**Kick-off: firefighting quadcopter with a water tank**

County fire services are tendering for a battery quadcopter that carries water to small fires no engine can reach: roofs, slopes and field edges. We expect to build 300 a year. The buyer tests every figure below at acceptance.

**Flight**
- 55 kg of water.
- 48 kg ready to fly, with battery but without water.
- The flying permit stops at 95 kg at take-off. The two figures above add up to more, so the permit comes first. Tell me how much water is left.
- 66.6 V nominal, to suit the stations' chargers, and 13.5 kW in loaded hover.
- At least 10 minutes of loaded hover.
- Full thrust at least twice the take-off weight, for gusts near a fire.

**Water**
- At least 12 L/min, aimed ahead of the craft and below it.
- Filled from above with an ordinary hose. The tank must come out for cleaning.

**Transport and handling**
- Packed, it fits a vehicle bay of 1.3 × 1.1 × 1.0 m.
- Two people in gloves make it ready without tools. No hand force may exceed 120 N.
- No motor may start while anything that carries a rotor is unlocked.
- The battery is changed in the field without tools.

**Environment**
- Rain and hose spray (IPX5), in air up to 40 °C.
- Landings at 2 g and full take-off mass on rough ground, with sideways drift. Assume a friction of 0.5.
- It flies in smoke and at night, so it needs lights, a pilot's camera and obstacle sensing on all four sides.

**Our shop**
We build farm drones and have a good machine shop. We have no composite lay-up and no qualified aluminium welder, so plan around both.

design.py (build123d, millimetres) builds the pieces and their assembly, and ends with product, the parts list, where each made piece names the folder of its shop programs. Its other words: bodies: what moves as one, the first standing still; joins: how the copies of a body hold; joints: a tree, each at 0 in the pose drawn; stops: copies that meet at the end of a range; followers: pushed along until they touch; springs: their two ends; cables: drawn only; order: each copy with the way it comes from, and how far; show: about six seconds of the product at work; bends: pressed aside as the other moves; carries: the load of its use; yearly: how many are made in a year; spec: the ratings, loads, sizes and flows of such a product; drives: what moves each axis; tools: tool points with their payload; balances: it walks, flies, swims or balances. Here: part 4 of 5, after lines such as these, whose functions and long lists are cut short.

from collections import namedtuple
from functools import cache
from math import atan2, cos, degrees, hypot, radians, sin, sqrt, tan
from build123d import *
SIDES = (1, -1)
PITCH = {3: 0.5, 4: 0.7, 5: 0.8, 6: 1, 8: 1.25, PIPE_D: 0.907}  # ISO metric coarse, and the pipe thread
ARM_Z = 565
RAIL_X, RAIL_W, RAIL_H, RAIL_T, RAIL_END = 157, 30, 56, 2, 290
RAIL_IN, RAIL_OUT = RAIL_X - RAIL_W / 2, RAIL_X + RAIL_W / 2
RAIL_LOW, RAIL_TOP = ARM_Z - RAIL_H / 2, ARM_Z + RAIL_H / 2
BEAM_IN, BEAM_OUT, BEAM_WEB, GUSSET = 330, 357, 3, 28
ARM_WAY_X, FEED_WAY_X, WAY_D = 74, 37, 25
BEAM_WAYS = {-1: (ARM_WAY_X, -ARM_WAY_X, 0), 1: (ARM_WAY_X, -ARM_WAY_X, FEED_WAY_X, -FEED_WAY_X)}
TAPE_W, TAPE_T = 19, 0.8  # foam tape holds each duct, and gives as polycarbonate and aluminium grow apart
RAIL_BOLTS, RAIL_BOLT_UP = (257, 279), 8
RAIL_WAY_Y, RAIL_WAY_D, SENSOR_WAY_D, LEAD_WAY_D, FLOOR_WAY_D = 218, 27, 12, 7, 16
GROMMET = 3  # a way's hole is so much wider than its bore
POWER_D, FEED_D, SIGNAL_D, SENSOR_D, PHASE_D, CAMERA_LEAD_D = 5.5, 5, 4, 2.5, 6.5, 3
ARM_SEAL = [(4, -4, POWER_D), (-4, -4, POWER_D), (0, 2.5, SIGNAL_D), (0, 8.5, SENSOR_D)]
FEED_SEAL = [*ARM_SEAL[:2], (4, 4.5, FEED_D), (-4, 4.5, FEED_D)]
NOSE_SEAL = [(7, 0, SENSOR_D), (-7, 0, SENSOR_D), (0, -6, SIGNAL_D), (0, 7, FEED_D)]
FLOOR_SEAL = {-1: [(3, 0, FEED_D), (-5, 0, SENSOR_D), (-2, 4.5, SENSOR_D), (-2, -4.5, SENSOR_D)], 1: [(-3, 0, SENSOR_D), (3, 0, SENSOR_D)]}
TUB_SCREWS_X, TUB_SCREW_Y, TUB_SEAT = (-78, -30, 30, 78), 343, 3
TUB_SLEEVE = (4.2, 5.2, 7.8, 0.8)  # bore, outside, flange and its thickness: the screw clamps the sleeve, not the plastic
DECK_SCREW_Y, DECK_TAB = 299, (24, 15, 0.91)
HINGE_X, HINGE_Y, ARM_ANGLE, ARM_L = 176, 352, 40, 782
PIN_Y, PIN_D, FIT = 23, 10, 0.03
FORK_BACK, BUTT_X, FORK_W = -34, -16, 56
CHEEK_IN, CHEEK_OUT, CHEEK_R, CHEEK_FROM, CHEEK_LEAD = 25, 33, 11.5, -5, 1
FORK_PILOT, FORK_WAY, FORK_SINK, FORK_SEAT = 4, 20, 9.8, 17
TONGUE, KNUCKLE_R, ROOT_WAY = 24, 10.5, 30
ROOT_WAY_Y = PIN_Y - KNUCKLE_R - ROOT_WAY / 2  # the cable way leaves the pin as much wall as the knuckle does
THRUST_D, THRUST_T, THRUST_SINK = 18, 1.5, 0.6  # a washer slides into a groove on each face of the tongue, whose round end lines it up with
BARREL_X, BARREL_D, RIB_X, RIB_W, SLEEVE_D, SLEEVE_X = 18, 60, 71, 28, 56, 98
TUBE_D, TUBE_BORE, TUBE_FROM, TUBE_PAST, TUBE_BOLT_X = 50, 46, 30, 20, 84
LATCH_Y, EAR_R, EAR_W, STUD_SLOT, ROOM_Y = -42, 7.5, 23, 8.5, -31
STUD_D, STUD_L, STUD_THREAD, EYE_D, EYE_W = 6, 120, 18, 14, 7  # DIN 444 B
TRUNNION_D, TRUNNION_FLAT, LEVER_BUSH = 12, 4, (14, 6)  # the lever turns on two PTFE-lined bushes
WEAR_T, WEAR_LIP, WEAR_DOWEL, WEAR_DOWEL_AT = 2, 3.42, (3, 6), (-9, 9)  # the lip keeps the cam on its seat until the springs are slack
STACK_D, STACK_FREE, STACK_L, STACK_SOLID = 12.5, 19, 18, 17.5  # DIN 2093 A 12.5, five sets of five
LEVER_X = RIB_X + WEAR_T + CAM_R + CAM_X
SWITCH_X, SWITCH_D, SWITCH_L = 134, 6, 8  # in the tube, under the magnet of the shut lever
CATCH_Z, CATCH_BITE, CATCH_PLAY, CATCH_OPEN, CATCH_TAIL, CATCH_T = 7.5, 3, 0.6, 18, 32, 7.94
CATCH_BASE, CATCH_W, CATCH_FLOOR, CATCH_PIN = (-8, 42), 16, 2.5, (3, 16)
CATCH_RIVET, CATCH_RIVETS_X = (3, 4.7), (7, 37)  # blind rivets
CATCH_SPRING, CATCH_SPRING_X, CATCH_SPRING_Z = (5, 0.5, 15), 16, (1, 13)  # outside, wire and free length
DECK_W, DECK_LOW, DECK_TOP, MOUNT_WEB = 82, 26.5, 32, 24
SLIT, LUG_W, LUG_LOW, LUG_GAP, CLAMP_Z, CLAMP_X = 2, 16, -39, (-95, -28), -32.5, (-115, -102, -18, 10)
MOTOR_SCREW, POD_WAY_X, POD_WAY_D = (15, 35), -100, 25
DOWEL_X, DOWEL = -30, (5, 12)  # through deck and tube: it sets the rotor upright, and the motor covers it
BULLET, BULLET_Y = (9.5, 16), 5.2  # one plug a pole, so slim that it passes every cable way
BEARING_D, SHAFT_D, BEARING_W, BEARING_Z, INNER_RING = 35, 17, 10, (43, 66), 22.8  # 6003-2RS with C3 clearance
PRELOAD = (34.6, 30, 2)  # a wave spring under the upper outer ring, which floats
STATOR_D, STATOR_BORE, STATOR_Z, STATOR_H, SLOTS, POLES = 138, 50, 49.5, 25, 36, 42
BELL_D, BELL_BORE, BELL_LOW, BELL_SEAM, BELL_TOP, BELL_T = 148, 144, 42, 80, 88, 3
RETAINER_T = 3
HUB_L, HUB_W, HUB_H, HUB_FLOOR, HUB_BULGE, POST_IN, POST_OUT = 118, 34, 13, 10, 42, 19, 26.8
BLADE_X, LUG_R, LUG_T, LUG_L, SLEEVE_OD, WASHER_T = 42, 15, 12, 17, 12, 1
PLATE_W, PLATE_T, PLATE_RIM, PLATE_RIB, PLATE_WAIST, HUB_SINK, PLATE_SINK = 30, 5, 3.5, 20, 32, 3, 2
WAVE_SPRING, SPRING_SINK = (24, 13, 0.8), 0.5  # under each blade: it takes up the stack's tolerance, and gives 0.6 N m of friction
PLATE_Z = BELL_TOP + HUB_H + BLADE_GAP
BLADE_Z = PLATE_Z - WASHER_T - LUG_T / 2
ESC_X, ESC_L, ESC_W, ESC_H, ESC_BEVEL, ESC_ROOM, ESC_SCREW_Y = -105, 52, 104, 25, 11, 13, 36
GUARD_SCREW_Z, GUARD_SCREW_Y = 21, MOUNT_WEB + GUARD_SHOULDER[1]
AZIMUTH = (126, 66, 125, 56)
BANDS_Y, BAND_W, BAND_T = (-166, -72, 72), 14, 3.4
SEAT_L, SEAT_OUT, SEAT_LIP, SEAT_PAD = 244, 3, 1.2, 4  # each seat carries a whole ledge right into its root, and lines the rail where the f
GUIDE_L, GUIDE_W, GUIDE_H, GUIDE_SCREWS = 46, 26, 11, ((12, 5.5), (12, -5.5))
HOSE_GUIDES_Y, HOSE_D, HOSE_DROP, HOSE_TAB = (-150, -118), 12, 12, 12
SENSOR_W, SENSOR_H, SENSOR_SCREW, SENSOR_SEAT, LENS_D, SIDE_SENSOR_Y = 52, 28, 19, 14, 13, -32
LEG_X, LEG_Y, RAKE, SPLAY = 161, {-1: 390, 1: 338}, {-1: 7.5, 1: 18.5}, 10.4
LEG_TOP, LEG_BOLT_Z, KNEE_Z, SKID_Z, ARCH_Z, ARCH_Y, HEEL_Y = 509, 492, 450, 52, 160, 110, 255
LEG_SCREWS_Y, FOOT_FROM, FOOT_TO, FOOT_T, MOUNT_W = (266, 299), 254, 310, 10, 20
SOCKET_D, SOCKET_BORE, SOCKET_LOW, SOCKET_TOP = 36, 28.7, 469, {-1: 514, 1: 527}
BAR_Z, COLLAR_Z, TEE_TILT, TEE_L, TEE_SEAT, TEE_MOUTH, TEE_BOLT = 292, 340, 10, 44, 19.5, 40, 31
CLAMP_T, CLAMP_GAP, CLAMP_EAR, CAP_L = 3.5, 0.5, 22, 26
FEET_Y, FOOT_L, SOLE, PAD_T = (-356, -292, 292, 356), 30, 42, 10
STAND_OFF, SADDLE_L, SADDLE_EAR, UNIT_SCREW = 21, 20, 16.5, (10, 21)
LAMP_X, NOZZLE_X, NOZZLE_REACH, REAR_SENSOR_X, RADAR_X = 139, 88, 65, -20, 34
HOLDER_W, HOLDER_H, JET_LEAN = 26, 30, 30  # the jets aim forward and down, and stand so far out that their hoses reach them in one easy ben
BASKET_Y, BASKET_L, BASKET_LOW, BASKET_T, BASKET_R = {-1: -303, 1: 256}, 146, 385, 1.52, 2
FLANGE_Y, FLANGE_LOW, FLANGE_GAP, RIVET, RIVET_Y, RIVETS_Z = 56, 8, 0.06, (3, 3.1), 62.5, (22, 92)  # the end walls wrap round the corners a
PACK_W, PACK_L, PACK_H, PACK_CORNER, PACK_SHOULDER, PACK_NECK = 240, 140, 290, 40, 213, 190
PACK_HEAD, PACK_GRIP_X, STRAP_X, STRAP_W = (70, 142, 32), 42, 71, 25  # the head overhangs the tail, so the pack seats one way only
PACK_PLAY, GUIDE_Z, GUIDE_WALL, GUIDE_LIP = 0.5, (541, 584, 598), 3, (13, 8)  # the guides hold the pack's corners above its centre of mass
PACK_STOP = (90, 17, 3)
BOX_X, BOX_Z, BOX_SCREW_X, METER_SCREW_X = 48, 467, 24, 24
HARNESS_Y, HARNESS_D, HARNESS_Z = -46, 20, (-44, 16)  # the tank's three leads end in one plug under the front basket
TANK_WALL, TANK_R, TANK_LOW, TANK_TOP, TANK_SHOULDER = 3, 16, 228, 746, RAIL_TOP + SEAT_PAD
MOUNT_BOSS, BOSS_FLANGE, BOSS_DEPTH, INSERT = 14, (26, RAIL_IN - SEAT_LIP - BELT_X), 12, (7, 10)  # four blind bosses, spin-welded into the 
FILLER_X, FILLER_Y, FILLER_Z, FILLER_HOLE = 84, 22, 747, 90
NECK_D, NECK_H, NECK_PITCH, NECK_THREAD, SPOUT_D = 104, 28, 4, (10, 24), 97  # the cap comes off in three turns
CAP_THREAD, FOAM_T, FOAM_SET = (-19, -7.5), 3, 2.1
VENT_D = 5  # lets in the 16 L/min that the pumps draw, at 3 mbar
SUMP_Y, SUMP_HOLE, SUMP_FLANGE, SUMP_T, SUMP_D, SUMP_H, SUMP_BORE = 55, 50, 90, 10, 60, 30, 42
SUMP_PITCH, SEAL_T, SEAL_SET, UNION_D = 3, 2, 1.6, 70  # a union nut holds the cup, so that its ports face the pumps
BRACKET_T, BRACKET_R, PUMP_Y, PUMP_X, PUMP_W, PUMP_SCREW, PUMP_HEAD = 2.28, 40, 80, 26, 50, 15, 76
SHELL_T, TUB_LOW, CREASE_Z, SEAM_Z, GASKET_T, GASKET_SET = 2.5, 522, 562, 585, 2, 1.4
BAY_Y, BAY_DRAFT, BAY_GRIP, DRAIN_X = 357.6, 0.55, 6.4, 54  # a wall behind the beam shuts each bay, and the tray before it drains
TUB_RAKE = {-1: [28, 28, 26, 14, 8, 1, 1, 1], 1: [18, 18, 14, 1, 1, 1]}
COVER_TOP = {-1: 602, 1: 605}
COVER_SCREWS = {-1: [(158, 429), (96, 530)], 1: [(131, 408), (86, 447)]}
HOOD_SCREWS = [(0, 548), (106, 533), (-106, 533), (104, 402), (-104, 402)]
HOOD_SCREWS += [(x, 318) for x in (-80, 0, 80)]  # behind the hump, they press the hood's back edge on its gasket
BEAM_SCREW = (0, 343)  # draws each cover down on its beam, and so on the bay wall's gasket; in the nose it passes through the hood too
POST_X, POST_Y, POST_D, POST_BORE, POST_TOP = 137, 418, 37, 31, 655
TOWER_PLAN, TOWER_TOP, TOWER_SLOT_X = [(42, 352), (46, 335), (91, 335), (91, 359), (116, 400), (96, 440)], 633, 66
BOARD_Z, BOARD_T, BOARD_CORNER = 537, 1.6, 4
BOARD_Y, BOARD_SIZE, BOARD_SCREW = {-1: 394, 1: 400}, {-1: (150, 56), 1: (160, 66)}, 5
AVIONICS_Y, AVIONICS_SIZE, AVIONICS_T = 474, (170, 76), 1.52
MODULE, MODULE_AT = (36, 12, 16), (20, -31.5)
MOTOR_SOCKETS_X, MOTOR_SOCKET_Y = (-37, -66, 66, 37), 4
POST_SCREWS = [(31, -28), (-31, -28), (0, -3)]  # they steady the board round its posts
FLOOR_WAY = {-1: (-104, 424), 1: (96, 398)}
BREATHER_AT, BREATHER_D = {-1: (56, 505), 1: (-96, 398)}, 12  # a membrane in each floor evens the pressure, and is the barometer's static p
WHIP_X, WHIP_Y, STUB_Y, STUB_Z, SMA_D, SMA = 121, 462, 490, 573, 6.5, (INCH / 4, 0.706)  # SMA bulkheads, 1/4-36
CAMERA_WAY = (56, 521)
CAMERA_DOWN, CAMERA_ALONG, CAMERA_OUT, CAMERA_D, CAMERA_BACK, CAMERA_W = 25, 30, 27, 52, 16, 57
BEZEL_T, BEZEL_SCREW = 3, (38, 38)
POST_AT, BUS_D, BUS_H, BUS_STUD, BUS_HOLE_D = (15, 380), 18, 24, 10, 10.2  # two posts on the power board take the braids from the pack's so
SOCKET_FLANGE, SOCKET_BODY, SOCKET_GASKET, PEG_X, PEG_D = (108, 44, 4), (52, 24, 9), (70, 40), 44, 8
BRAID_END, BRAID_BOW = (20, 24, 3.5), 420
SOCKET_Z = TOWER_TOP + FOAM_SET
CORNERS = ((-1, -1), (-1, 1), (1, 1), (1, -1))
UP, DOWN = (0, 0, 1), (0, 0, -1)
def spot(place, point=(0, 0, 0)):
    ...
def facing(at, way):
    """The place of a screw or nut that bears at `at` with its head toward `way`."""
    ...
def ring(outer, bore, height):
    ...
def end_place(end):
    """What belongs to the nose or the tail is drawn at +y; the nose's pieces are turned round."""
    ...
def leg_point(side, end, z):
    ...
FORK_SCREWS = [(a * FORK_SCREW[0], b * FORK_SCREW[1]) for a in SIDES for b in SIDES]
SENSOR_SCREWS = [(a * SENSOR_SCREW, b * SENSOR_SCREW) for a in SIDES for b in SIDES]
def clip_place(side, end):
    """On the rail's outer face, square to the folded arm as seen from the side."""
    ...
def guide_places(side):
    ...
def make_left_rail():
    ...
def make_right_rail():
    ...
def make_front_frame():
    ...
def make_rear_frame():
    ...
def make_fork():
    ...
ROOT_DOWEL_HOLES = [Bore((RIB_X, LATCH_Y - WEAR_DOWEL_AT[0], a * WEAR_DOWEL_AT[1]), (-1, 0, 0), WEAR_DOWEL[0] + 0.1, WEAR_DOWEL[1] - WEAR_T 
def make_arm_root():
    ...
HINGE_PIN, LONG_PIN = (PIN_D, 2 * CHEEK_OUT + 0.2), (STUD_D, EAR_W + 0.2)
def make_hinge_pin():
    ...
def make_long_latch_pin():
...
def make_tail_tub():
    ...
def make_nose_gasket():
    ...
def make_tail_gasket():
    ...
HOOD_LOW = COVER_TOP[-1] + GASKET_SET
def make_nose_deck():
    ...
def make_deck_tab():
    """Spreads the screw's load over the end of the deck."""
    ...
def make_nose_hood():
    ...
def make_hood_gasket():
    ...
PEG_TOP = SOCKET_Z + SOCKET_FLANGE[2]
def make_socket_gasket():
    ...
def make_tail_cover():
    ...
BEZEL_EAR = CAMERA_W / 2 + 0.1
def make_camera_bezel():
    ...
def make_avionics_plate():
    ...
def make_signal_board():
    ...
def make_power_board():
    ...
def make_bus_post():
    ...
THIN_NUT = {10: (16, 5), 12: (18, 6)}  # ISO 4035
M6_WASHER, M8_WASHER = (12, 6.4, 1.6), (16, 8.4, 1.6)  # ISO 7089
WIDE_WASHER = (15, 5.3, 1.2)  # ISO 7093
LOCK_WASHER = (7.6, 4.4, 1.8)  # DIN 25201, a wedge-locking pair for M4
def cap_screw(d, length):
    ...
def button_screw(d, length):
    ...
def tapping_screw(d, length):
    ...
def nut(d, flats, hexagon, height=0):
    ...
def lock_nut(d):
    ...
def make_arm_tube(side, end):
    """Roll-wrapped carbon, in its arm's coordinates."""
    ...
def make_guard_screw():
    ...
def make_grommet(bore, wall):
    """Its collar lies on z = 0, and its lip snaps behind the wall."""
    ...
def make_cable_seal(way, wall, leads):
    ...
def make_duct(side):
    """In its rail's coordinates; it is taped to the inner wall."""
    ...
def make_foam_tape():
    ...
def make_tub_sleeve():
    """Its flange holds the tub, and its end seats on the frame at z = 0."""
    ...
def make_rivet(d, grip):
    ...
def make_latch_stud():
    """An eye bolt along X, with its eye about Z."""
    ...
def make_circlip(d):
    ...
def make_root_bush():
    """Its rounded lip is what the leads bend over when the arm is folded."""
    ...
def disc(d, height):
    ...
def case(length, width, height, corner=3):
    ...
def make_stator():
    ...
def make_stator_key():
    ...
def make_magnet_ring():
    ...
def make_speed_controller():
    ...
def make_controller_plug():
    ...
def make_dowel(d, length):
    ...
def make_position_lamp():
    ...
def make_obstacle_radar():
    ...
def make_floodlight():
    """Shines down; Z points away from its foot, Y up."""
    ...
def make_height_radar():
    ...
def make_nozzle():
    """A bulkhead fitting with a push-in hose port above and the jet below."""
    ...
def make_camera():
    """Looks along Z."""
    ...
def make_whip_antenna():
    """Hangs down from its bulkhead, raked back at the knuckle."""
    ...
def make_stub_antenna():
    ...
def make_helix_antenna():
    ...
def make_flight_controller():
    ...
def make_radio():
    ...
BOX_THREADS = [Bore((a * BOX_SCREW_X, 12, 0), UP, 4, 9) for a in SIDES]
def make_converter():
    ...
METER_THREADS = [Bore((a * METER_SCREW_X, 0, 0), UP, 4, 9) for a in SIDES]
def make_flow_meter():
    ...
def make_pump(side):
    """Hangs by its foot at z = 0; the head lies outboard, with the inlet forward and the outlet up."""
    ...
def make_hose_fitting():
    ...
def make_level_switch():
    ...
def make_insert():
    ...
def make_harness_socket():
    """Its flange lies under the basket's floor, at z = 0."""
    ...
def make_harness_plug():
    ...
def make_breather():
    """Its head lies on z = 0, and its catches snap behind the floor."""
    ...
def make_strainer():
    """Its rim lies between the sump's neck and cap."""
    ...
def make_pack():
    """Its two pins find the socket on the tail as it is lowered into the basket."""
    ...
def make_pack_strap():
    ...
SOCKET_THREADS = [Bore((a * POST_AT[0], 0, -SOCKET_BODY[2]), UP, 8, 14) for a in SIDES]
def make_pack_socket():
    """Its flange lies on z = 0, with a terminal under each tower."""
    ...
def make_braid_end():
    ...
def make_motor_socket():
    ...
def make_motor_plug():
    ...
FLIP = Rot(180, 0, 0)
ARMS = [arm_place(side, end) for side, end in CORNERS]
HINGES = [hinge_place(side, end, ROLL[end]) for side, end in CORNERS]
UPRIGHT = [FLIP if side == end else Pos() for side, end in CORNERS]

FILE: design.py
PINS = [at * Pos(0, PIN_Y) * up for at, up in zip(HINGES, UPRIGHT)]
TUBE_BOLTS = [at * Pos(TUBE_BOLT_X, 0) * up for at, up in zip(HINGES, UPRIGHT)]
STUDS = [at * Pos(0, LATCH_Y) for at in HINGES]
EYES = [at * up for at, up in zip(STUDS, UPRIGHT)]
STACK_X = LEVER_X + TRUNNION_FLAT
FORK_SEATS = [facing((BUTT_X - FORK_SINK, y, z), (1, 0, 0)) for y, z in FORK_SCREWS]
CATCHES = [at * CATCH for at in HINGES]
PAWL_PINS = [at * Pos(0, 0, CATCH_Z) * Rot(90, 0, 0) for at in CATCHES]
PODS = [at * Pos(ARM_L, 0) for at in ARMS]
ROTORS = [Pos(at.position) * Rot(0, 0, angle) for at, angle in zip(PODS, AZIMUTH)]
PIVOTS = [at * Rot(0, 0, angle) * Pos(BLADE_X, 0, BLADE_Z) for at in ROTORS for angle in (0, 180)]
CLIPS = [clip_place(side, end) for end in (-1, 1) for side in SIDES]
BANDS, SEATS = ([Plane((side * RAIL_X, y, ARM_Z), x_dir=(side, 0, 0), z_dir=(0, -side, 0)).location for side in SIDES for y in along] for along in (BANDS_Y, [0]))
HOSE_GUIDES = [Plane((side * RAIL_X, y, RAIL_LOW), x_dir=(-1, 0, 0), z_dir=(0, 1, 0)).location for side in SIDES for y in HOSE_GUIDES_Y]
NOSE, TAIL = end_place(-1), end_place(1)
BOLTS = {end: [facing((side * RAIL_OUT, end * y, ARM_Z + RAIL_BOLT_UP), (side, 0, 0)) for side in SIDES for y in RAIL_BOLTS] for end in SIDES}
WAYS = {end: [end_place(end) * Plane((x, BEAM_OUT - BEAM_WEB, ARM_Z), x_dir=(1, 0, 0), z_dir=(0, -1, 0)).location for x in BEAM_WAYS[end]] for end in SIDES}
FLOOR_WAYS = {end: end_place(end) * Pos(*FLOOR_WAY[end], TUB_LOW) * FLIP for end in SIDES}
BASKETS = {end: Pos(0, BASKET_Y[end], BASKET_LOW) * end_place(end) for end in SIDES}
LEG_MOUNTS = [Pos(side * LEG_X, 0) * end_place(end) for end in (-1, 1) for side in SIDES]
BAR_Y = {end: leg_point(1, end, BAR_Z).Y for end in SIDES}


def on_leg(side, end, z):
    """X down the leg, Z toward the middle of the craft."""
    down = (leg_point(side, end, 0) - leg_point(side, end, KNEE_Z)).normalized()
    inward = Vector(-side, 0, 0)
    return Plane(leg_point(side, end, z), x_dir=down, z_dir=inward - down * inward.dot(down)).location


def on_bar(x, end, way):
    return Plane(Vector(x, BAR_Y[end], BAR_Z) + Vector(way) * STAND_OFF, x_dir=(-end, 0, 0), z_dir=-Vector(way)).location


def within(places, *inner):
    return [at * step for at in places for step in inner]


TEE_LEGS = [on_leg(side, end, BAR_Z) for end in (-1, 1) for side in SIDES]
TEES = within(TEE_LEGS, TEE_SPLIT.inverse())
TEE_HEADS = (1, -1, -1, 1)  # the bolts' heads face outward
COLLARS = [on_leg(side, -1, COLLAR_Z) for side in SIDES]
FEET = [Plane((leg_point(side, 1, SKID_Z).X, y, SKID_Z), x_dir=(0, side, 0), z_dir=(side, 0, 0)).location for side in SIDES for y in FEET_Y]
BAR_MOUNTS = [on_bar(0, -1, (0, -1, 0)), on_bar(REAR_SENSOR_X, 1, (0, 1, 0)), *(on_bar(a * LAMP_X, -1, (0, -1, 0)) for a in SIDES), on_bar(RADAR_X, 1, DOWN)]
SENSORS = [*within(BAR_MOUNTS[:2], FLIP), *(Plane((side * RAIL_OUT, SIDE_SENSOR_Y, ARM_Z), x_dir=(0, side, 0), z_dir=(side, 0, 0)).location for side in SIDES)]
HOLDERS = [Pos(a * NOZZLE_X, BAR_Y[-1], BAR_Z) * Rot(-JET_LEAN, 0, 0) for a in SIDES]
FILLER, SUMP = Pos(FILLER_X, FILLER_Y, FILLER_Z), Pos(0, SUMP_Y, TANK_LOW)
SUMP_CAP = SUMP * Pos(0, 0, -SUMP_H - SEAL_SET)
BRACKET = SUMP * Pos(0, 0, -SUMP_T - BRACKET_T)
HARNESS_SOCKET = BASKETS[-1] * Pos(0, HARNESS_Y)
BEZEL = NOSE * camera_face()
CAMERA_PIVOT = BEZEL * Pos(0, CAMERA_ALONG, CAMERA_OUT)
CAMERA_EARS = [CAMERA_PIVOT * facing((a * (BEZEL_EAR + 4), 0, 0), (a, 0, 0)) for a in SIDES]
FACE_DOWN = degrees(atan2(TUB_RAKE[-1][0], CREASE_Z - TUB_LOW))
WHIPS = [NOSE * Pos(a * WHIP_X, WHIP_Y, TUB_LOW) for a in SIDES]
STUB = NOSE * stub_place()
AVIONICS = NOSE * Pos(0, AVIONICS_Y, BOARD_Z)
CONVERTER = Plane((BOX_X, BASKET_Y[-1] - BASKET_L / 2, BOX_Z), x_dir=(1, 0, 0), z_dir=(0, -1, 0)).location
BASKET_SCREWS = [*(BASKETS[-1] * facing(hole.at, DOWN) for hole in METER_THREADS), *(CONVERTER * Pos(0, 0, -BASKET_T) * facing(hole.at, DOWN) for hole in BOX_THREADS)]
TUB_SLEEVES = within([NOSE, TAIL], *(facing((x, TUB_SCREW_Y, RAIL_LOW), DOWN) for x in TUB_SCREWS_X))
POSTS = [Pos(x, y, BOARD_Z + BOARD_T) for x, y in pairs([POST_AT])]
DECK_TABS = [NOSE * Pos(a * RAIL_X, DECK_SCREW_Y, COVER_TOP[-1]) for a in SIDES]
PACK_SOCKET = Pos(0, POST_AT[1], SOCKET_Z)
PEGS = [Pos(x, y, PEG_TOP) for x, y in pairs([(PEG_X, POST_AT[1])])]
BRAID_ENDS = within(POSTS, Pos(0, 0, BUS_H)) + [PACK_SOCKET * Pos(hole.at) * Rot(0, 180, 0) for hole in SOCKET_THREADS]
MOTOR_SOCKETS = [Pos(x, BOARD_Y[1] + MOTOR_SOCKET_Y, BOARD_Z + BOARD_T) for x in MOTOR_SOCKETS_X]
EARS = [Pos(0, a * CLAMP_EAR, EAR_TOP) for a in SIDES]

PLACES = {
    "Left rail": [Pos(RAIL_X, 0, ARM_Z)],
    "Right rail": [Pos(-RAIL_X, 0, ARM_Z)],
    "Left duct": [Pos(RAIL_X, 0, ARM_Z)],
    "Right duct": [Pos(-RAIL_X, 0, ARM_Z)],
    "Foam tape": [Pos(side * (RAIL_IN + RAIL_T + TAPE_T / 2), 0, ARM_Z) for side in SIDES],
    "Front frame": [Pos(0, 0, ARM_Z) * NOSE],
    "Rear frame": [Pos(0, 0, ARM_Z) * TAIL],
    "Front basket": [BASKETS[-1]],
    "Rear basket": [BASKETS[1]],
    "Basket rivet": within(BASKETS.values(), *(facing((a * (RAIL_IN + FLANGE_GAP + BASKET_T), b * RIVET_Y, z), (a, 0, 0)) for a in SIDES for b in SIDES for z in RIVETS_Z)),
    "Rail bolt": BOLTS[-1],
    "Guide bolt": BOLTS[1],
    "Rail nut": [facing((side * (RAIL_IN - BASKET_T), end * y, ARM_Z + RAIL_BOLT_UP), (-side, 0, 0)) for side, end in CORNERS for y in RAIL_BOLTS],
    "Left pack guide": [Pos()],
    "Right pack guide": [Pos()],
    "Guide nut": within(BOLTS[1], FLIP * Pos(0, 0, RAIL_OUT - GUIDE_SEAT + GUIDE_WALL)),
    "Fork": HINGES,
    "Fork washer": within(HINGES, *FORK_SEATS),
    "Fork screw": within(within(HINGES, *FORK_SEATS), Pos(0, 0, M8_WASHER[2])),
    "Hinge pin": within(PINS, Pos(0, 0, CHEEK_OUT)),
    "Hinge washer": within(PINS, Pos(0, 0, TONGUE - THRUST_SINK), FLIP * Pos(0, 0, TONGUE - THRUST_SINK)),
    "Hinge circlip": within(PINS, FLIP * Pos(0, 0, HINGE_PIN[1] - CHEEK_OUT)),
    "Long latch pin": within(EYES, Pos(0, 0, EAR_W / 2)),
    "Latch circlip": within(EYES, FLIP * Pos(0, 0, LONG_PIN[1] - EAR_W / 2)),
    "Latch stud": STUDS,
    "Latch spacer": within(STUDS, facing((EYE_D / 2, 0, 0), (1, 0, 0))),
    "Short latch pin": within(STUDS, Pos(LEVER_X, 0)),
    "Latch spring": within(STUDS, facing((STACK_X, 0, 0), (1, 0, 0))),
    "Latch washer": within(STUDS, facing((STACK_X + STACK_L, 0, 0), (1, 0, 0))),
    "Latch nut": within(STUDS, facing((STACK_X + STACK_L + M6_WASHER[2], 0, 0), (1, 0, 0))),
    "Latch lever": within(STUDS, Pos(LEVER_X, 0)),
    "Lever bush": within(STUDS, *(Pos(LEVER_X, 0) * facing((0, 0, a * RIB_W / 2), (0, 0, -a)) for a in SIDES)),
    "Arm magnet": within(STUDS, Pos(LEVER_X, 0) * facing(LEVER_REST - (0, 0.2, 0), (0, -1, 0))),
    "Arm root": HINGES,
    "Latch plate": within(STUDS, Plane((RIB_X, 0, 0), x_dir=(0, -1, 0), z_dir=(1, 0, 0)).location),
    "Plate dowel": within(HINGES, *(facing(Vector(hole.at) + (WEAR_T - 0.2, 0, 0), (-1, 0, 0)) for hole in ROOT_DOWEL_HOLES)),
    "Catch base": CATCHES,
    "Catch rivet": within(CATCHES, *(Pos(hole.at) for hole in CATCH_RIVET_HOLES)),
    "Catch spring": within(CATCHES, Pos(CATCH_SPRING_X, 0, CATCH_SPRING_Z[0])),
    "Catch": within(PAWL_PINS, Pos(0, 0, -CATCH_T / 2)),
    "Catch pin": within(PAWL_PINS, Pos(0, 0, -CATCH_PIN[1] / 2)),
    "Root bush": within(HINGES, facing((BUTT_X + 1.5, ROOT_WAY_Y, 0), (1, 0, 0))),
    "Arm switch": within(HINGES, facing((SWITCH_X, 0.3 - TUBE_D / 2, 0), (0, 1, 0))),
    **{name: [at] for name, at in zip(("Front right tube", "Rear right tube", "Rear left tube", "Front left tube"), ARMS)},
    "Tube bolt": within(TUBE_BOLTS, Pos(0, 0, SLEEVE_D / 2)),
    "Tube nut": within(TUBE_BOLTS, FLIP * Pos(0, 0, SLEEVE_D / 2)),
    "Motor mount": PODS,
    "Mount dowel": within(PODS, Pos(DOWEL_X, 0, DECK_TOP - DOWEL[1])),
    "Mount screw": within(PODS, *(facing((x, LUG_W / 2, CLAMP_Z), (0, 1, 0)) for x in CLAMP_X)),
    "Stator carrier": PODS,
    "Motor screw": within(PODS, *(facing((x, y, DECK_LOW), DOWN) for x, y in MOTOR_SCREWS)),
    "Stator key": within(PODS, KEY_PLACE),
    "Stator": within(PODS, Pos(0, 0, STATOR_Z)),
    "Bearing outer ring": within(PODS, *(Pos(0, 0, z) for z in BEARING_Z)),
    "Bearing spring": within(PODS, Pos(0, 0, BEARING_Z[1] - PRELOAD[2])),
    "Speed controller": within(PODS, Pos(ESC_X, 0, DECK_TOP)),
    "Controller plug": within(PODS, *(facing((POD_WAY_X, a * BULLET_Y, DECK_TOP), DOWN) for a in SIDES)),
    "Controller cover": within(PODS, Pos(ESC_X, 0, DECK_TOP + 0.2)),
    "Controller screw": within(PODS, *(Pos(ESC_X, a * ESC_SCREW_Y, DECK_TOP + 0.2 + ESC_SEAT) for a in SIDES)),
    "Cover side screw": within(PODS, *(Pos(ESC_X, 0, DECK_TOP + 0.2) * facing(hole.at, -Vector(hole.along)) for hole in ESC_SIDE_HOLES)),
    "Position lamp": within(PODS, Plane((ESC_X - ESC_L / 2, 0, DECK_TOP + ESC_H / 2), x_dir=(0, 1, 0), z_dir=(-1, 0, 0)).location),
    "Motor guard": PODS,
    "Guard screw": within(PODS, *(facing((0, a * GUARD_SCREW_Y, GUARD_SCREW_Z), (0, a, 0)) for a in SIDES)),
    "Bearing inner ring": within(ROTORS, *(Pos(0, 0, z) for z in BEARING_Z)),
    "Bearing spacer": within(ROTORS, Pos(0, 0, BEARING_Z[0] + BEARING_W)),
    "Rotor shaft": ROTORS,
    "Shaft retainer": within(ROTORS, Pos(0, 0, BEARING_Z[0] - RETAINER_T)),
    "Retainer screw": within(ROTORS, facing((0, 0, BEARING_Z[0] - RETAINER_T), DOWN)),
    "Bell cap": ROTORS,
    "Magnet ring": within(ROTORS, Pos(0, 0, BELL_LOW)),
    "Hub": within(ROTORS, Pos(0, 0, BELL_TOP)),
    "Hub screw": within(ROTORS, *(Pos(x, y, BELL_TOP + HUB_FLOOR) for x, y in HUB_SCREWS)),
    "Blade sleeve": within(PIVOTS, Pos(0, 0, BELL_TOP + HUB_H - HUB_SINK - BLADE_Z)),
    "Blade spring": within(PIVOTS, Pos(0, 0, BELL_TOP + HUB_H - SPRING_SINK - BLADE_Z)),
    "Blade washer": within(PIVOTS, Pos(0, 0, -LUG_T / 2 - WASHER_T), Pos(0, 0, LUG_T / 2)),
    "Hub plate": within(ROTORS, Pos(0, 0, PLATE_Z)),
    "Blade screw": within(PIVOTS, Pos(0, 0, PLATE_Z + PLATE_T - BLADE_Z)),
    "CCW blade": PIVOTS[0:2] + PIVOTS[4:6],
    "CW blade": PIVOTS[2:4] + PIVOTS[6:8],
    "Front clip": CLIPS[:2],
    "Rear clip": CLIPS[2:],
    "Clip pad": [clip_place(side, end) * clip_pad_place(end) * Pos(0, 0, -PAD_T / 2) for end in (-1, 1) for side in SIDES],
    "Clip screw": within(CLIPS, *(facing(hole.at, (1, 0, 0)) for hole in CLIP_HOLES)),
    "Tank seat": SEATS,
    "Rail band": BANDS,

    "Band screw": within(BANDS, facing(BAND_HOLE.at, (1, 0, 0))),
    "Tank guide": [at for side in SIDES for at in guide_places(side)],
    "Guide screw": [at * Pos(x, y, 3) for side in SIDES for at in guide_places(side) for x, y in GUIDE_SCREWS],
    "Hose guide": HOSE_GUIDES,
    "Hose guide screw": within(HOSE_GUIDES, facing((0, -3, HOSE_TAB), (0, -1, 0))),
    "Front leg mount": LEG_MOUNTS[:2],
    "Rear leg mount": LEG_MOUNTS[2:],
    "Leg mount screw": within(LEG_MOUNTS, *(facing((0, y, RAIL_LOW - FOOT_T), DOWN) for y in LEG_SCREWS_Y)),
    "Left skid": [Pos()],
    "Right skid": [Pos()],
    "Leg bolt": [facing((side * LEG_X, end * (LEG_Y[end] + SOCKET_D / 2), LEG_BOLT_Z), (0, end, 0)) for side, end in CORNERS],
    "Crossbar": [Pos(0, BAR_Y[end], BAR_Z) * Rot(90 + end * RAKE[end], 0, 0) for end in (-1, 1)],
    "Tee": TEES,
    "Tee bolt": [at * facing((0, a * TEE_GRIP, TEE_BOLT), (0, a, 0)) for at, a in zip(TEES, TEE_HEADS)],
    "Tee nut": [at * facing((0, -a * TEE_GRIP, TEE_BOLT), (0, -a, 0)) for at, a in zip(TEES, TEE_HEADS)],
    "Leg cap": within(TEE_LEGS, FLIP) + within(COLLARS, Pos(), FLIP),
    "Foot half": within(FEET, Pos(), Rot(0, 180, 0)),
    "Foot pad": within(FEET, Plane((0, -SOLE, 0), x_dir=(1, 0, 0), z_dir=(0, -1, 0)).location),
    "Clamp screw": within(within(TEE_LEGS + COLLARS, FLIP) + FEET, *EARS),
    "Clamp nut": within(TEE_LEGS + COLLARS + within(FEET, FLIP), *EARS),
    "Bar mount": BAR_MOUNTS,
    "Bar cap": within(BAR_MOUNTS, Pos(0, 0, STAND_OFF)),
    "Bar cap screw": within(BAR_MOUNTS, *(Pos(0, a * SADDLE_EAR, STAND_OFF + EAR_TOP) for a in SIDES)),
    "Sensor housing": SENSORS,
    "Obstacle radar": within(SENSORS, Pos(0, 0, SENSOR_H - SHELL_T - 14)),
    "Sensor screw": within(SENSORS, *(Pos(x, y, SENSOR_SEAT) for x, y in SENSOR_SCREWS)),
    "Floodlight": within(BAR_MOUNTS[2:4], FLIP),
    "Height radar": [BAR_MOUNTS[4] * FLIP],
    "Unit screw": within(BAR_MOUNTS[2:], *(Pos(x, y, CLAMP_T) for x, y in UNIT_SCREWS)),
    "Nozzle holder": HOLDERS,
    "Holder screw": within(HOLDERS, facing((0, HOLDER_SCREW, -HOLDER_H / 2), DOWN)),
    "Nozzle": within(HOLDERS, Pos(0, -NOZZLE_REACH, HOLDER_H / 2)),
    "Nozzle nut": within(HOLDERS, facing((0, -NOZZLE_REACH, -HOLDER_H / 2), DOWN)),
    "Rail grommet": [facing((side * RAIL_IN, end * RAIL_WAY_Y, ARM_Z), (-side, 0, 0)) for side, end in CORNERS],
    "Beam grommet": WAYS[1][:2],
    "Feed grommet": WAYS[1][2:],
    "Nose grommet": WAYS[-1][:2],
    "Trunk grommet": WAYS[-1][2:],
    "Fork bush": within(HINGES, facing((BUTT_X, 0, 0), (1, 0, 0))),
    "Mount bush": within(PODS, FLIP * Pos(POD_WAY_X, 0, -DECK_TOP)),
    "Sensor grommet": SENSORS[2:],
    "Floor grommet": [FLOOR_WAYS[-1]],
    "Radar grommet": [FLOOR_WAYS[1]],
    "Camera grommet": [NOSE * facing((-CAMERA_WAY[0], CAMERA_WAY[1], TUB_LOW), DOWN)],
    "Tank": [Pos()],
    "Tank boss": TANK_BOSSES,
    "Tank insert": within(TANK_BOSSES, Pos(0, 0, BOSS_FLANGE[1])),
    "Tank bolt": within(TANK_BOSSES, Pos(0, 0, BOSS_FLANGE[1] + SEAT_LIP + RAIL_T)),
    "Harness socket": [HARNESS_SOCKET],
    "Harness socket nut": [HARNESS_SOCKET * Pos(0, 0, BASKET_T)],
    "Harness plug": [HARNESS_SOCKET],
    "Filler neck": [FILLER],
    "Filler seal": [FILLER * Pos(0, 0, NECK_H + FOAM_SET - FOAM_T)],
    "Filler cap": [FILLER * Pos(0, 0, NECK_H + FOAM_SET)],
    "Vent valve": [FILLER * Pos(0, 0, NECK_H + FOAM_SET + 8.8)],
    "Sump neck": [SUMP],
    "Strainer": [SUMP * Pos(0, 0, -SUMP_H)],
    "Sump seal": [SUMP_CAP],
    "Sump cap": [SUMP_CAP],
    "Sump nut": [SUMP_CAP],
    "Hose fitting": within([SUMP_CAP], *PORTS[:2]),
    "Level switch": [SUMP_CAP * PORTS[2]],
    "Pump bracket": [BRACKET],
    "Bracket screw": [BRACKET * facing((x, y, 0), DOWN) for x, y in BRACKET_SCREWS],
    "Left pump": [BRACKET * Pos(PUMP_X, PUMP_Y)],
    "Right pump": [BRACKET * Pos(-PUMP_X, PUMP_Y)],
    "Pump screw": [BRACKET * Pos(x, y, BRACKET_T) for x, y in PUMP_SCREWS],
    "Flow meter": [BASKETS[-1] * Pos(0, 0, BASKET_T)],
    "Converter": [CONVERTER],
    "Basket lock washer": BASKET_SCREWS,
    "Basket screw": within(BASKET_SCREWS, Pos(0, 0, LOCK_WASHER[2])),
    "Nose tub": [NOSE],
    "Tail tub": [TAIL],
    "Nose gasket": [NOSE * Pos(0, 0, SEAM_Z - GASKET_SET)],
    "Tail gasket": [TAIL * Pos(0, 0, SEAM_Z - GASKET_SET)],
    "Tub sleeve": TUB_SLEEVES,
    "Tub screw": within(TUB_SLEEVES, Pos(0, 0, TUB_SEAT + TUB_SLEEVE[3])),
    "Signal board": [NOSE * Pos(0, BOARD_Y[-1], BOARD_Z)],
    "Power board": [TAIL * Pos(0, BOARD_Y[1], BOARD_Z)],
    "Motor socket": MOTOR_SOCKETS,
    "Motor plug": within(MOTOR_SOCKETS, Pos(0, 0, 12)),
    "Avionics plate": [AVIONICS],
    "Board screw": [*(end_place(end) * Pos(x, y, BOARD_Z + BOARD_T) for end in (-1, 1) for x, y in grid(BOARD_Y[end], BOARD_SIZE[end])),
                    *(AVIONICS * Pos(x, y, AVIONICS_T) for x, y in grid(0, AVIONICS_SIZE)), *(Pos(x, BOARD_Y[1] + y, BOARD_Z + BOARD_T) for x, y in POST_SCREWS)],
    "Power module": [AVIONICS * Pos(-a * MODULE_AT[0], MODULE_AT[1], AVIONICS_T) for a in SIDES],
    "Flight controller": [AVIONICS * Pos(0, 0, AVIONICS_T)],
    "Radio link": [AVIONICS * Pos(58, 0, AVIONICS_T)],
    "Satellite receiver": [AVIONICS * Pos(-58, 0, AVIONICS_T)],
    "Whip antenna": WHIPS,
    "Stub antenna": [STUB],
    "Antenna nut": within(WHIPS, Pos(0, 0, SHELL_T)) + [STUB * FLIP * Pos(0, 0, SHELL_T)],
    "Camera bezel": [BEZEL],
    "Bezel screw": [BEZEL * Pos(a * BEZEL_SCREW[0], BEZEL_SCREW[1], BEZEL_T) for a in SIDES],
    "Bezel nut": [BEZEL * facing((a * BEZEL_SCREW[0], BEZEL_SCREW[1], -SHELL_T), DOWN) for a in SIDES],
    "Camera": [CAMERA_PIVOT * Rot(FACE_DOWN - CAMERA_DOWN, 0, 0)],
    "Camera washer": CAMERA_EARS,
    "Camera screw": within(CAMERA_EARS, Pos(0, 0, 0.5)),
    "Nose deck": [NOSE],
    "Helix antenna": [NOSE * Pos(a * POST_X, POST_Y, POST_TOP - 2 - 48) for a in SIDES],
    "Tail cover": [TAIL],
    "Cover screw": [end_place(end) * Pos(x, y, SEAM_Z + 3) for end in (-1, 1) for x, y in pairs(COVER_SCREWS[end])],
    "Deck tab": DECK_TABS,
    "Deck screw": within(DECK_TABS, Pos(0, 0, DECK_TAB[2])),
    "Hood gasket": [NOSE * Pos(0, 0, COVER_TOP[-1])],
    "Nose hood": [NOSE],
    "Hood screw": [NOSE * Pos(x, y, HOOD_LOW + 3) for x, y in HOOD_SCREWS],
    "Beam screw": [NOSE * Pos(*BEAM_SCREW, HOOD_LOW + 3), TAIL * Pos(*BEAM_SCREW, COVER_TOP[1])],
    "Bus post": POSTS,
    "Socket nut": within(POSTS, FLIP * Pos(0, 0, BOARD_T)),
    "Braid end": BRAID_ENDS,
    "Braid screw": within(BRAID_ENDS, Pos(0, 0, BRAID_END[2])),
    "Socket gasket": [Pos(0, POST_AT[1], TOWER_TOP)],
    "Pack socket": [PACK_SOCKET],
    "Socket washer": PEGS,
    "Socket screw": within(PEGS, Pos(0, 0, WIDE_WASHER[2])),
    "Breather": [end_place(end) * Pos(*BREATHER_AT[end], TUB_LOW) * FLIP for end in (-1, 1)],
    "Pack stop": [BASKETS[1] * Pos(a * (PACK_W + PACK_STOP[1] + 1) / 2, -15, BASKET_T) * Rot(0, 0, 90) for a in SIDES],
    "Pack": [BASKETS[1] * Pos(0, 0, BASKET_T)],
    "Pack strap": [BASKETS[1] * Pos(a * STRAP_X, 0) for a in SIDES],
}


def copies(piece, name):
    return [at * piece for at in PLACES[name]]


if __name__ == "__main__":
    assembly = Compound(children=[
        *copies(make_left_rail(), "Left rail"),  # Left rail
        *copies(make_right_rail(), "Right rail"),  # Right rail
        *copies(make_duct(1), "Left duct"),  # Left duct
        *copies(make_duct(-1), "Right duct"),  # Right duct
        *copies(make_foam_tape(), "Foam tape"),  # Foam tape
        *copies(make_front_frame(), "Front frame"),  # Front frame
        *copies(make_rear_frame(), "Rear frame"),  # Rear frame
        *copies(make_front_basket(), "Front basket"),  # Front basket
        *copies(make_rear_basket(), "Rear basket"),  # Rear basket
        *copies(make_rivet(*RIVET), "Basket rivet"),  # Basket rivet
        *copies(cap_screw(5, 40), "Rail bolt"),  # Rail bolt
        *copies(cap_screw(5, 50), "Guide bolt"),  # Guide bolt
        *copies(lock_nut(5), "Rail nut"),  # Rail nut
        *copies(make_left_pack_guide(), "Left pack guide"),  # Left pack guide
        *copies(make_right_pack_guide(), "Right pack guide"),  # Right pack guide
        *copies(lock_nut(5), "Guide nut"),  # Guide nut
        *copies(make_fork(), "Fork"),  # Fork
        *copies(ring(*M8_WASHER), "Fork washer"),  # Fork washer
        *copies(cap_screw(8, 25), "Fork screw"),  # Fork screw
        *copies(make_hinge_pin(), "Hinge pin"),  # Hinge pin
        *copies(make_hinge_washer(), "Hinge washer"),  # Hinge washer
        *copies(make_circlip(PIN_D), "Hinge circlip"),  # Hinge circlip
        *copies(make_long_latch_pin(), "Long latch pin"),  # Long latch pin
        *copies(make_circlip(STUD_D), "Latch circlip"),  # Latch circlip
        *copies(make_latch_stud(), "Latch stud"),  # Latch stud
        *copies(make_latch_spacer(), "Latch spacer"),  # Latch spacer
        *copies(make_short_latch_pin(), "Short latch pin"),  # Short latch pin
        *copies(ring(STACK_D, STUD_D + 0.2, STACK_L), "Latch spring"),  # Latch spring
        *copies(ring(*M6_WASHER), "Latch washer"),  # Latch washer
        *copies(lock_nut(6), "Latch nut"),  # Latch nut
        *copies(make_latch_lever(), "Latch lever"),  # Latch lever
        *copies(ring(LEVER_BUSH[0] + 0.04, TRUNNION_D + 0.02, LEVER_BUSH[1]), "Lever bush"),  # Lever bush
        *copies(make_arm_root(), "Arm root"),  # Arm root
        *copies(disc(6, 3), "Arm magnet"),  # Arm magnet
        *copies(make_latch_plate(), "Latch plate"),  # Latch plate
        *copies(make_dowel(*WEAR_DOWEL), "Plate dowel"),  # Plate dowel
        *copies(make_catch_base(), "Catch base"),  # Catch base
        *copies(make_rivet(*CATCH_RIVET), "Catch rivet"),  # Catch rivet
        *copies(make_catch_spring(), "Catch spring"),  # Catch spring
        *copies(make_catch(), "Catch"),  # Catch
        *copies(make_dowel(*CATCH_PIN), "Catch pin"),  # Catch pin
        *copies(make_root_bush(), "Root bush"),  # Root bush
        *copies(disc(SWITCH_D, SWITCH_L), "Arm switch"),  # Arm switch
        *copies(make_arm_tube(-1, -1), "Front right tube"),  # Front right tube
        *copies(make_arm_tube(-1, 1), "Rear right tube"),  # Rear right tube
        *copies(make_arm_tube(1, 1), "Rear left tube"),  # Rear left tube
        *copies(make_arm_tube(1, -1), "Front left tube"),  # Front left tube
        *copies(cap_screw(4, 65), "Tube bolt"),  # Tube bolt
        *copies(lock_nut(4), "Tube nut"),  # Tube nut
        *copies(make_motor_mount(), "Motor mount"),  # Motor mount
        *copies(make_dowel(*DOWEL), "Mount dowel"),  # Mount dowel
        *copies(cap_screw(5, 16), "Mount screw"),  # Mount screw
        *copies(make_stator_carrier(), "Stator carrier"),  # Stator carrier
        *copies(cap_screw(5, 12), "Motor screw"),  # Motor screw
        *copies(make_stator_key(), "Stator key"),  # Stator key
        *copies(make_stator(), "Stator"),  # Stator
        *copies(ring(BEARING_D, INNER_RING + 0.4, BEARING_W), "Bearing outer ring"),  # Bearing outer ring
        *copies(ring(*PRELOAD), "Bearing spring"),  # Bearing spring
        *copies(make_speed_controller(), "Speed controller"),  # Speed controller
        *copies(make_controller_plug(), "Controller plug"),  # Controller plug
        *copies(make_controller_cover(), "Controller cover"),  # Controller cover
        *copies(cap_screw(4, 22), "Controller screw"),  # Controller screw
        *copies(button_screw(3, 8), "Cover side screw"),  # Cover side screw
        *copies(make_position_lamp(), "Position lamp"),  # Position lamp
        *copies(make_motor_guard(), "Motor guard"),  # Motor guard
        *copies(make_guard_screw(), "Guard screw"),  # Guard screw
        *copies(ring(INNER_RING, SHAFT_D, BEARING_W), "Bearing inner ring"),  # Bearing inner ring
        *copies(make_bearing_spacer(), "Bearing spacer"),  # Bearing spacer
        *copies(make_rotor_shaft(), "Rotor shaft"),  # Rotor shaft
        *copies(make_shaft_retainer(), "Shaft retainer"),  # Shaft retainer
        *copies(cap_screw(6, 16), "Retainer screw"),  # Retainer screw
        *copies(make_bell_cap(), "Bell cap"),  # Bell cap
        *copies(make_magnet_ring(), "Magnet ring"),  # Magnet ring
        *copies(make_hub(), "Hub"),  # Hub
        *copies(cap_screw(5, 20), "Hub screw"),  # Hub screw
        *copies(make_blade_sleeve(), "Blade sleeve"),  # Blade sleeve
        *copies(ring(*WAVE_SPRING), "Blade spring"),  # Blade spring
        *copies(make_blade_washer(), "Blade washer"),  # Blade washer
        *copies(make_hub_plate(), "Hub plate"),  # Hub plate
        *copies(cap_screw(6, 30), "Blade screw"),  # Blade screw
        *copies(make_ccw_blade(), "CCW blade"),  # CCW blade
        *copies(make_cw_blade(), "CW blade"),  # CW blade
        *copies(make_front_clip(), "Front clip"),  # Front clip
        *copies(make_rear_clip(), "Rear clip"),  # Rear clip
        *copies(make_clip_pad(), "Clip pad"),  # Clip pad
        *copies(tapping_screw(4.2, 13), "Clip screw"),  # Clip screw
        *copies(make_tank_seat(), "Tank seat"),  # Tank seat
        *copies(make_rail_band(), "Rail band"),  # Rail band
        *copies(tapping_screw(3.5, 9.5), "Band screw"),  # Band screw
        *copies(make_tank_guide(), "Tank guide"),  # Tank guide
        *copies(tapping_screw(3.5, 9.5), "Guide screw"),  # Guide screw
        *copies(make_hose_guide(), "Hose guide"),  # Hose guide
        *copies(tapping_screw(3.5, 9.5), "Hose guide screw"),  # Hose guide screw
        *copies(make_front_leg_mount(), "Front leg mount"),  # Front leg mount
        *copies(make_rear_leg_mount(), "Rear leg mount"),  # Rear leg mount
        *copies(cap_screw(6, 20), "Leg mount screw"),  # Leg mount screw
        *copies(make_left_skid(), "Left skid"),  # Left skid
        *copies(make_right_skid(), "Right skid"),  # Right skid
        *copies(cap_screw(5, 40), "Leg bolt"),  # Leg bolt
        *copies(make_crossbar(), "Crossbar"),  # Crossbar
        *copies(make_tee(), "Tee"),  # Tee
        *copies(cap_screw(4, 35), "Tee bolt"),  # Tee bolt
        *copies(lock_nut(4), "Tee nut"),  # Tee nut
        *copies(make_leg_cap(), "Leg cap"),  # Leg cap
        *copies(make_foot_half(), "Foot half"),  # Foot half
        *copies(make_foot_pad(), "Foot pad"),  # Foot pad
        *copies(cap_screw(4, 16), "Clamp screw"),  # Clamp screw
        *copies(lock_nut(4), "Clamp nut"),  # Clamp nut
        *copies(make_bar_mount(), "Bar mount"),  # Bar mount
        *copies(make_bar_cap(), "Bar cap"),  # Bar cap
        *copies(tapping_screw(3.5, 16), "Bar cap screw"),  # Bar cap screw
        *copies(make_sensor_housing(), "Sensor housing"),  # Sensor housing
        *copies(make_obstacle_radar(), "Obstacle radar"),  # Obstacle radar
        *copies(tapping_screw(2.9, 22), "Sensor screw"),  # Sensor screw
        *copies(make_floodlight(), "Floodlight"),  # Floodlight
        *copies(make_height_radar(), "Height radar"),  # Height radar
        *copies(button_screw(4, 10), "Unit screw"),  # Unit screw
        *copies(make_nozzle_holder(), "Nozzle holder"),  # Nozzle holder
        *copies(tapping_screw(3.5, 25), "Holder screw"),  # Holder screw
        *copies(make_nozzle(), "Nozzle"),  # Nozzle
        *copies(nut(12, *THIN_NUT[12]), "Nozzle nut"),  # Nozzle nut
        *copies(make_grommet(RAIL_WAY_D, RAIL_T), "Rail grommet"),  # Rail grommet
        *copies(make_cable_seal(WAY_D, BAY_GRIP, ARM_SEAL), "Beam grommet"),  # Beam grommet
        *copies(make_cable_seal(WAY_D, BAY_GRIP, FEED_SEAL), "Feed grommet"),  # Feed grommet
        *copies(make_cable_seal(WAY_D, BAY_GRIP, NOSE_SEAL), "Nose grommet"),  # Nose grommet
        *copies(make_cable_seal(WAY_D, BAY_GRIP, [(0, 0, FEED_D)]), "Trunk grommet"),  # Trunk grommet
        *copies(make_grommet(FORK_WAY - GROMMET, BUTT_X - FORK_BACK + FORK_PILOT), "Fork bush"),  # Fork bush
        *copies(ring(POD_WAY_D + 0.08, POD_WAY_D - GROMMET, 10.5), "Mount bush"),  # Mount bush
        *copies(make_grommet(SENSOR_WAY_D, RAIL_T), "Sensor grommet"),  # Sensor grommet
        *copies(make_cable_seal(FLOOR_WAY_D, SHELL_T, FLOOR_SEAL[-1]), "Floor grommet"),  # Floor grommet
        *copies(make_cable_seal(FLOOR_WAY_D, SHELL_T, FLOOR_SEAL[1]), "Radar grommet"),  # Radar grommet
        *copies(make_cable_seal(LEAD_WAY_D, SHELL_T, [(0, 0, CAMERA_LEAD_D)]), "Camera grommet"),  # Camera grommet
        *copies(make_tank(), "Tank"),  # Tank
        *copies(make_tank_boss(), "Tank boss"),  # Tank boss
        *copies(make_insert(), "Tank insert"),  # Tank insert
        *copies(cap_screw(6, 12), "Tank bolt"),  # Tank bolt
        *copies(make_harness_socket(), "Harness socket"),  # Harness socket
        *copies(nut(HARNESS_D, 24, 5), "Harness socket nut"),  # Harness socket nut
        *copies(make_harness_plug(), "Harness plug"),  # Harness plug
        *copies(make_filler_neck(), "Filler neck"),  # Filler neck
        *copies(make_filler_seal(), "Filler seal"),  # Filler seal
        *copies(make_filler_cap(), "Filler cap"),  # Filler cap
        *copies(make_grommet(VENT_D, 2.85), "Vent valve"),  # Vent valve
        *copies(make_sump_neck(), "Sump neck"),  # Sump neck
        *copies(make_strainer(), "Strainer"),  # Strainer
        *copies(make_sump_seal(), "Sump seal"),  # Sump seal
        *copies(make_sump_cap(), "Sump cap"),  # Sump cap
        *copies(make_sump_nut(), "Sump nut"),  # Sump nut
        *copies(make_hose_fitting(), "Hose fitting"),  # Hose fitting
        *copies(make_level_switch(), "Level switch"),  # Level switch
        *copies(make_pump_bracket(), "Pump bracket"),  # Pump bracket
        *copies(tapping_screw(3.5, 9.5), "Bracket screw"),  # Bracket screw
        *copies(make_pump(1), "Left pump"),  # Left pump
        *copies(make_pump(-1), "Right pump"),  # Right pump
        *copies(button_screw(4, 10), "Pump screw"),  # Pump screw
        *copies(make_flow_meter(), "Flow meter"),  # Flow meter
        *copies(make_converter(), "Converter"),  # Converter
        *copies(ring(*LOCK_WASHER), "Basket lock washer"),  # Basket lock washer
        *copies(button_screw(4, 10), "Basket screw"),  # Basket screw
        *copies(make_nose_tub(), "Nose tub"),  # Nose tub
        *copies(make_tail_tub(), "Tail tub"),  # Tail tub
        *copies(make_nose_gasket(), "Nose gasket"),  # Nose gasket
        *copies(make_tail_gasket(), "Tail gasket"),  # Tail gasket
        *copies(make_tub_sleeve(), "Tub sleeve"),  # Tub sleeve
        *copies(cap_screw(4, 10), "Tub screw"),  # Tub screw
        *copies(make_signal_board(), "Signal board"),  # Signal board
        *copies(make_power_board(), "Power board"),  # Power board
        *copies(make_motor_socket(), "Motor socket"),  # Motor socket
        *copies(make_motor_plug(), "Motor plug"),  # Motor plug

        *copies(make_avionics_plate(), "Avionics plate"),  # Avionics plate
        *copies(tapping_screw(2.9, 9.5), "Board screw"),  # Board screw
        *copies(make_flight_controller(), "Flight controller"),  # Flight controller
        *copies(case(*MODULE), "Power module"),  # Power module
        *copies(make_radio(), "Radio link"),  # Radio link
        *copies(make_radio(), "Satellite receiver"),  # Satellite receiver
        *copies(make_whip_antenna(), "Whip antenna"),  # Whip antenna
        *copies(make_stub_antenna(), "Stub antenna"),  # Stub antenna
        *copies(nut(SMA[0], 8, 2.4), "Antenna nut"),  # Antenna nut
        *copies(make_camera_bezel(), "Camera bezel"),  # Camera bezel
        *copies(button_screw(3, 10), "Bezel screw"),  # Bezel screw
        *copies(lock_nut(3), "Bezel nut"),  # Bezel nut
        *copies(make_camera(), "Camera"),  # Camera
        *copies(ring(9, 4.3, 0.5), "Camera washer"),  # Camera washer
        *copies(cap_screw(4, 12), "Camera screw"),  # Camera screw
        *copies(make_nose_deck(), "Nose deck"),  # Nose deck
        *copies(make_helix_antenna(), "Helix antenna"),  # Helix antenna
        *copies(make_tail_cover(), "Tail cover"),  # Tail cover
        *copies(tapping_screw(3.5, 13), "Cover screw"),  # Cover screw
        *copies(make_deck_tab(), "Deck tab"),  # Deck tab
        *copies(button_screw(4, 16), "Deck screw"),  # Deck screw
        *copies(make_hood_gasket(), "Hood gasket"),  # Hood gasket
        *copies(make_nose_hood(), "Nose hood"),  # Nose hood
        *copies(tapping_screw(2.9, 9.5), "Hood screw"),  # Hood screw
        *copies(tapping_screw(2.9, 19), "Beam screw"),  # Beam screw
        *copies(make_pack_socket(), "Pack socket"),  # Pack socket
        *copies(make_bus_post(), "Bus post"),  # Bus post
        *copies(nut(BUS_STUD, *THIN_NUT[BUS_STUD]), "Socket nut"),  # Socket nut
        *copies(make_braid_end(), "Braid end"),  # Braid end
        *copies(cap_screw(8, 16), "Braid screw"),  # Braid screw
        *copies(make_socket_gasket(), "Socket gasket"),  # Socket gasket
        *copies(ring(*WIDE_WASHER), "Socket washer"),  # Socket washer
        *copies(tapping_screw(4.2, 9.5), "Socket screw"),  # Socket screw
        *copies(make_breather(), "Breather"),  # Breather
        *copies(make_pack_stop(), "Pack stop"),  # Pack stop
        *copies(make_pack(), "Pack"),  # Pack
        *copies(make_pack_strap(), "Pack strap"),  # Pack strap
    ])

# ---------------------------------------------------------------- the product

TUBES = ("Front right tube", "Rear right tube", "Rear left tube", "Front left tube")
MOTORS = range(4)
BLACK, NYLON, GREY, ORANGE, STEEL = "black anodised", "#1b1b1d plastic", "#a2a6ad plastic", "#f0661c plastic", "stainless steel"
AL, SS, GF = "aluminium 6061-T6", "stainless steel 303", "PA6-GF30"


def every(name, share=0, shares=1):
    """The copies of a piece, or one of several equal shares of them."""
    count = len(PLACES[name]) // shares
    return [f"{name}-{share * count + k + 1}" for k in range(count)]


def of(k, *names):
    """The copies that belong to arm k."""
    return [copy for name in names for copy in every(name, k, 4)]


def blades_of(k):
    return every("CW blade" if k % 2 else "CCW blade", k // 2, 2)


def place_of(copy):
    name, _, number = copy.rpartition("-")
    return PLACES[name][int(number) - 1]


def xyz(place, point=(0, 0, 0)):
    return [round(v, 3) for v in spot(place, point)]


def toward(place, way):
    return [round(v, 6) for v in spot(place, way) - place.position]


def made(material, finish, *names, **more):
    return {name: {"folder": name.lower().replace(" ", "_"), "material": material, "finish": finish, **more} for name in names}


def standard(size, *names):
    return {name: {"bought": size, "finish": STEEL if name in BRIGHT else "blackened steel"} for name in names}


def unit(name, grams, finish=NYLON, material="ABS", **more):
    return {"bought": name, "grams": grams, "finish": finish, "material": material, **more}


def thread(d, pitch, start, stop, male=False):
    return {"male": male, "d": d, "pitch": pitch, "from": list(start), "to": list(stop)}


def threads_of(holes):
    return [thread(h.d, PITCH[h.d], h.at, Vector(h.at) + Vector(h.along) * h.depth) for h in holes]


BRIGHT = ("Blade screw", "Nozzle nut", "Rail bolt", "Guide bolt", "Leg bolt", "Latch washer", "Latch nut", "Camera screw", "Clamp screw", "Hub screw", "Tee bolt", "Catch pin", "Plate dowel", "Braid screw", "Socket screw", "Cover side screw")
pieces = {
    **made(AL, BLACK, "Left rail", "Right rail", "Front frame", "Rear frame", "Fork", "Arm root", "Motor mount", "Stator carrier", "Bell cap", "Hub", "Hub plate",
           "Controller cover", "Front leg mount", "Rear leg mount", "Left skid", "Right skid", "Crossbar", "Catch"),
    **made("aluminium 7075-T6", BLACK, "Latch lever"),
    **made("stainless steel 420", STEEL, "Hinge pin", "Long latch pin", "Short latch pin", "Latch plate"),
    **made("stainless steel 304", STEEL, "Latch spacer", "Catch spring", "Deck tab"),
    **made(SS, STEEL, "Rotor shaft", "Bearing spacer", "Shaft retainer", "Blade sleeve"),
    **made("aluminium 5052-H32", "#a8a49a paint", "Front basket", "Rear basket"),
    **made("aluminium 5052-H32", BLACK, "Pump bracket", "Avionics plate"),
    **made(GF, NYLON, "Tee", "Leg cap", "Foot half", "Bar mount", "Bar cap", "Rail band", "Tank guide", "Front clip", "Rear clip", "Catch base"),
    **made("PVC", NYLON, "Tank seat"),
    **made("ASA", NYLON, "Camera bezel", "Left pack guide", "Right pack guide"),
    **made("brass C360", "tin", "Bus post", threads=[thread(BUS_STUD, 1, (0, 0, -8), (0, 0, -1.5), True)]),
    **made("ASA", GREY, "Nose tub", "Nose deck", "Nose hood", "Tail tub", "Tail cover"),
    **made("ASA", ORANGE, "Sensor housing", "Nozzle holder", "Hose guide"),
    **made("foam", "#1d1d20 plastic", "Motor guard"),  # skinned foam, whose vents leave the dimples
    **made("acetal (POM)", NYLON, "Hinge washer", "Blade washer"),
    **made("HDPE", "#f1f1ea plastic", "Tank", "Tank boss"),
    **made("HDPE", "#f1f1ea plastic", "Filler neck", threads=[thread(NECK_D, NECK_PITCH, *((0, 0, z) for z in NECK_THREAD), True)]),
    **made("HDPE", "#f1f1ea plastic", "Sump neck", threads=[thread(SUMP_D, SUMP_PITCH, (0, 0, -SUMP_H), (0, 0, -SUMP_T - 6), True)]),
    **made("PP", NYLON, "Filler cap", threads=[thread(NECK_D, NECK_PITCH, *((0, 0, z) for z in CAP_THREAD))]),
    **made("acetal (POM)", "#f1f1ea plastic", "Sump cap"),
    **made("acetal (POM)", "#f1f1ea plastic", "Sump nut", threads=[thread(SUMP_D, SUMP_PITCH, (0, 0, UNION_TOP), (0, 0, 1))]),
    **made("rubber EPDM", "black rubber", "Sump seal", "Pack stop", "Clip pad"),
    **made("rubber EPDM", "#d9702a plastic", "Foot pad"),
    **made("foam", GREY, "Hood gasket", "Nose gasket", "Tail gasket"),  # closed-cell EPDM
    **made("foam", "black rubber", "Filler seal", "Socket gasket"),
    **made("FR4", "green plastic", "Signal board", "Power board"),
    **standard("ISO10511 M3", "Bezel nut"),
    **standard("ISO10511 M4", "Tube nut", "Tee nut", "Clamp nut"),
    **standard("ISO7040 M5", "Rail nut", "Guide nut"),
    **standard("ISO7040 M6", "Latch nut"),
    **standard("ISO7089 M6", "Latch washer"),
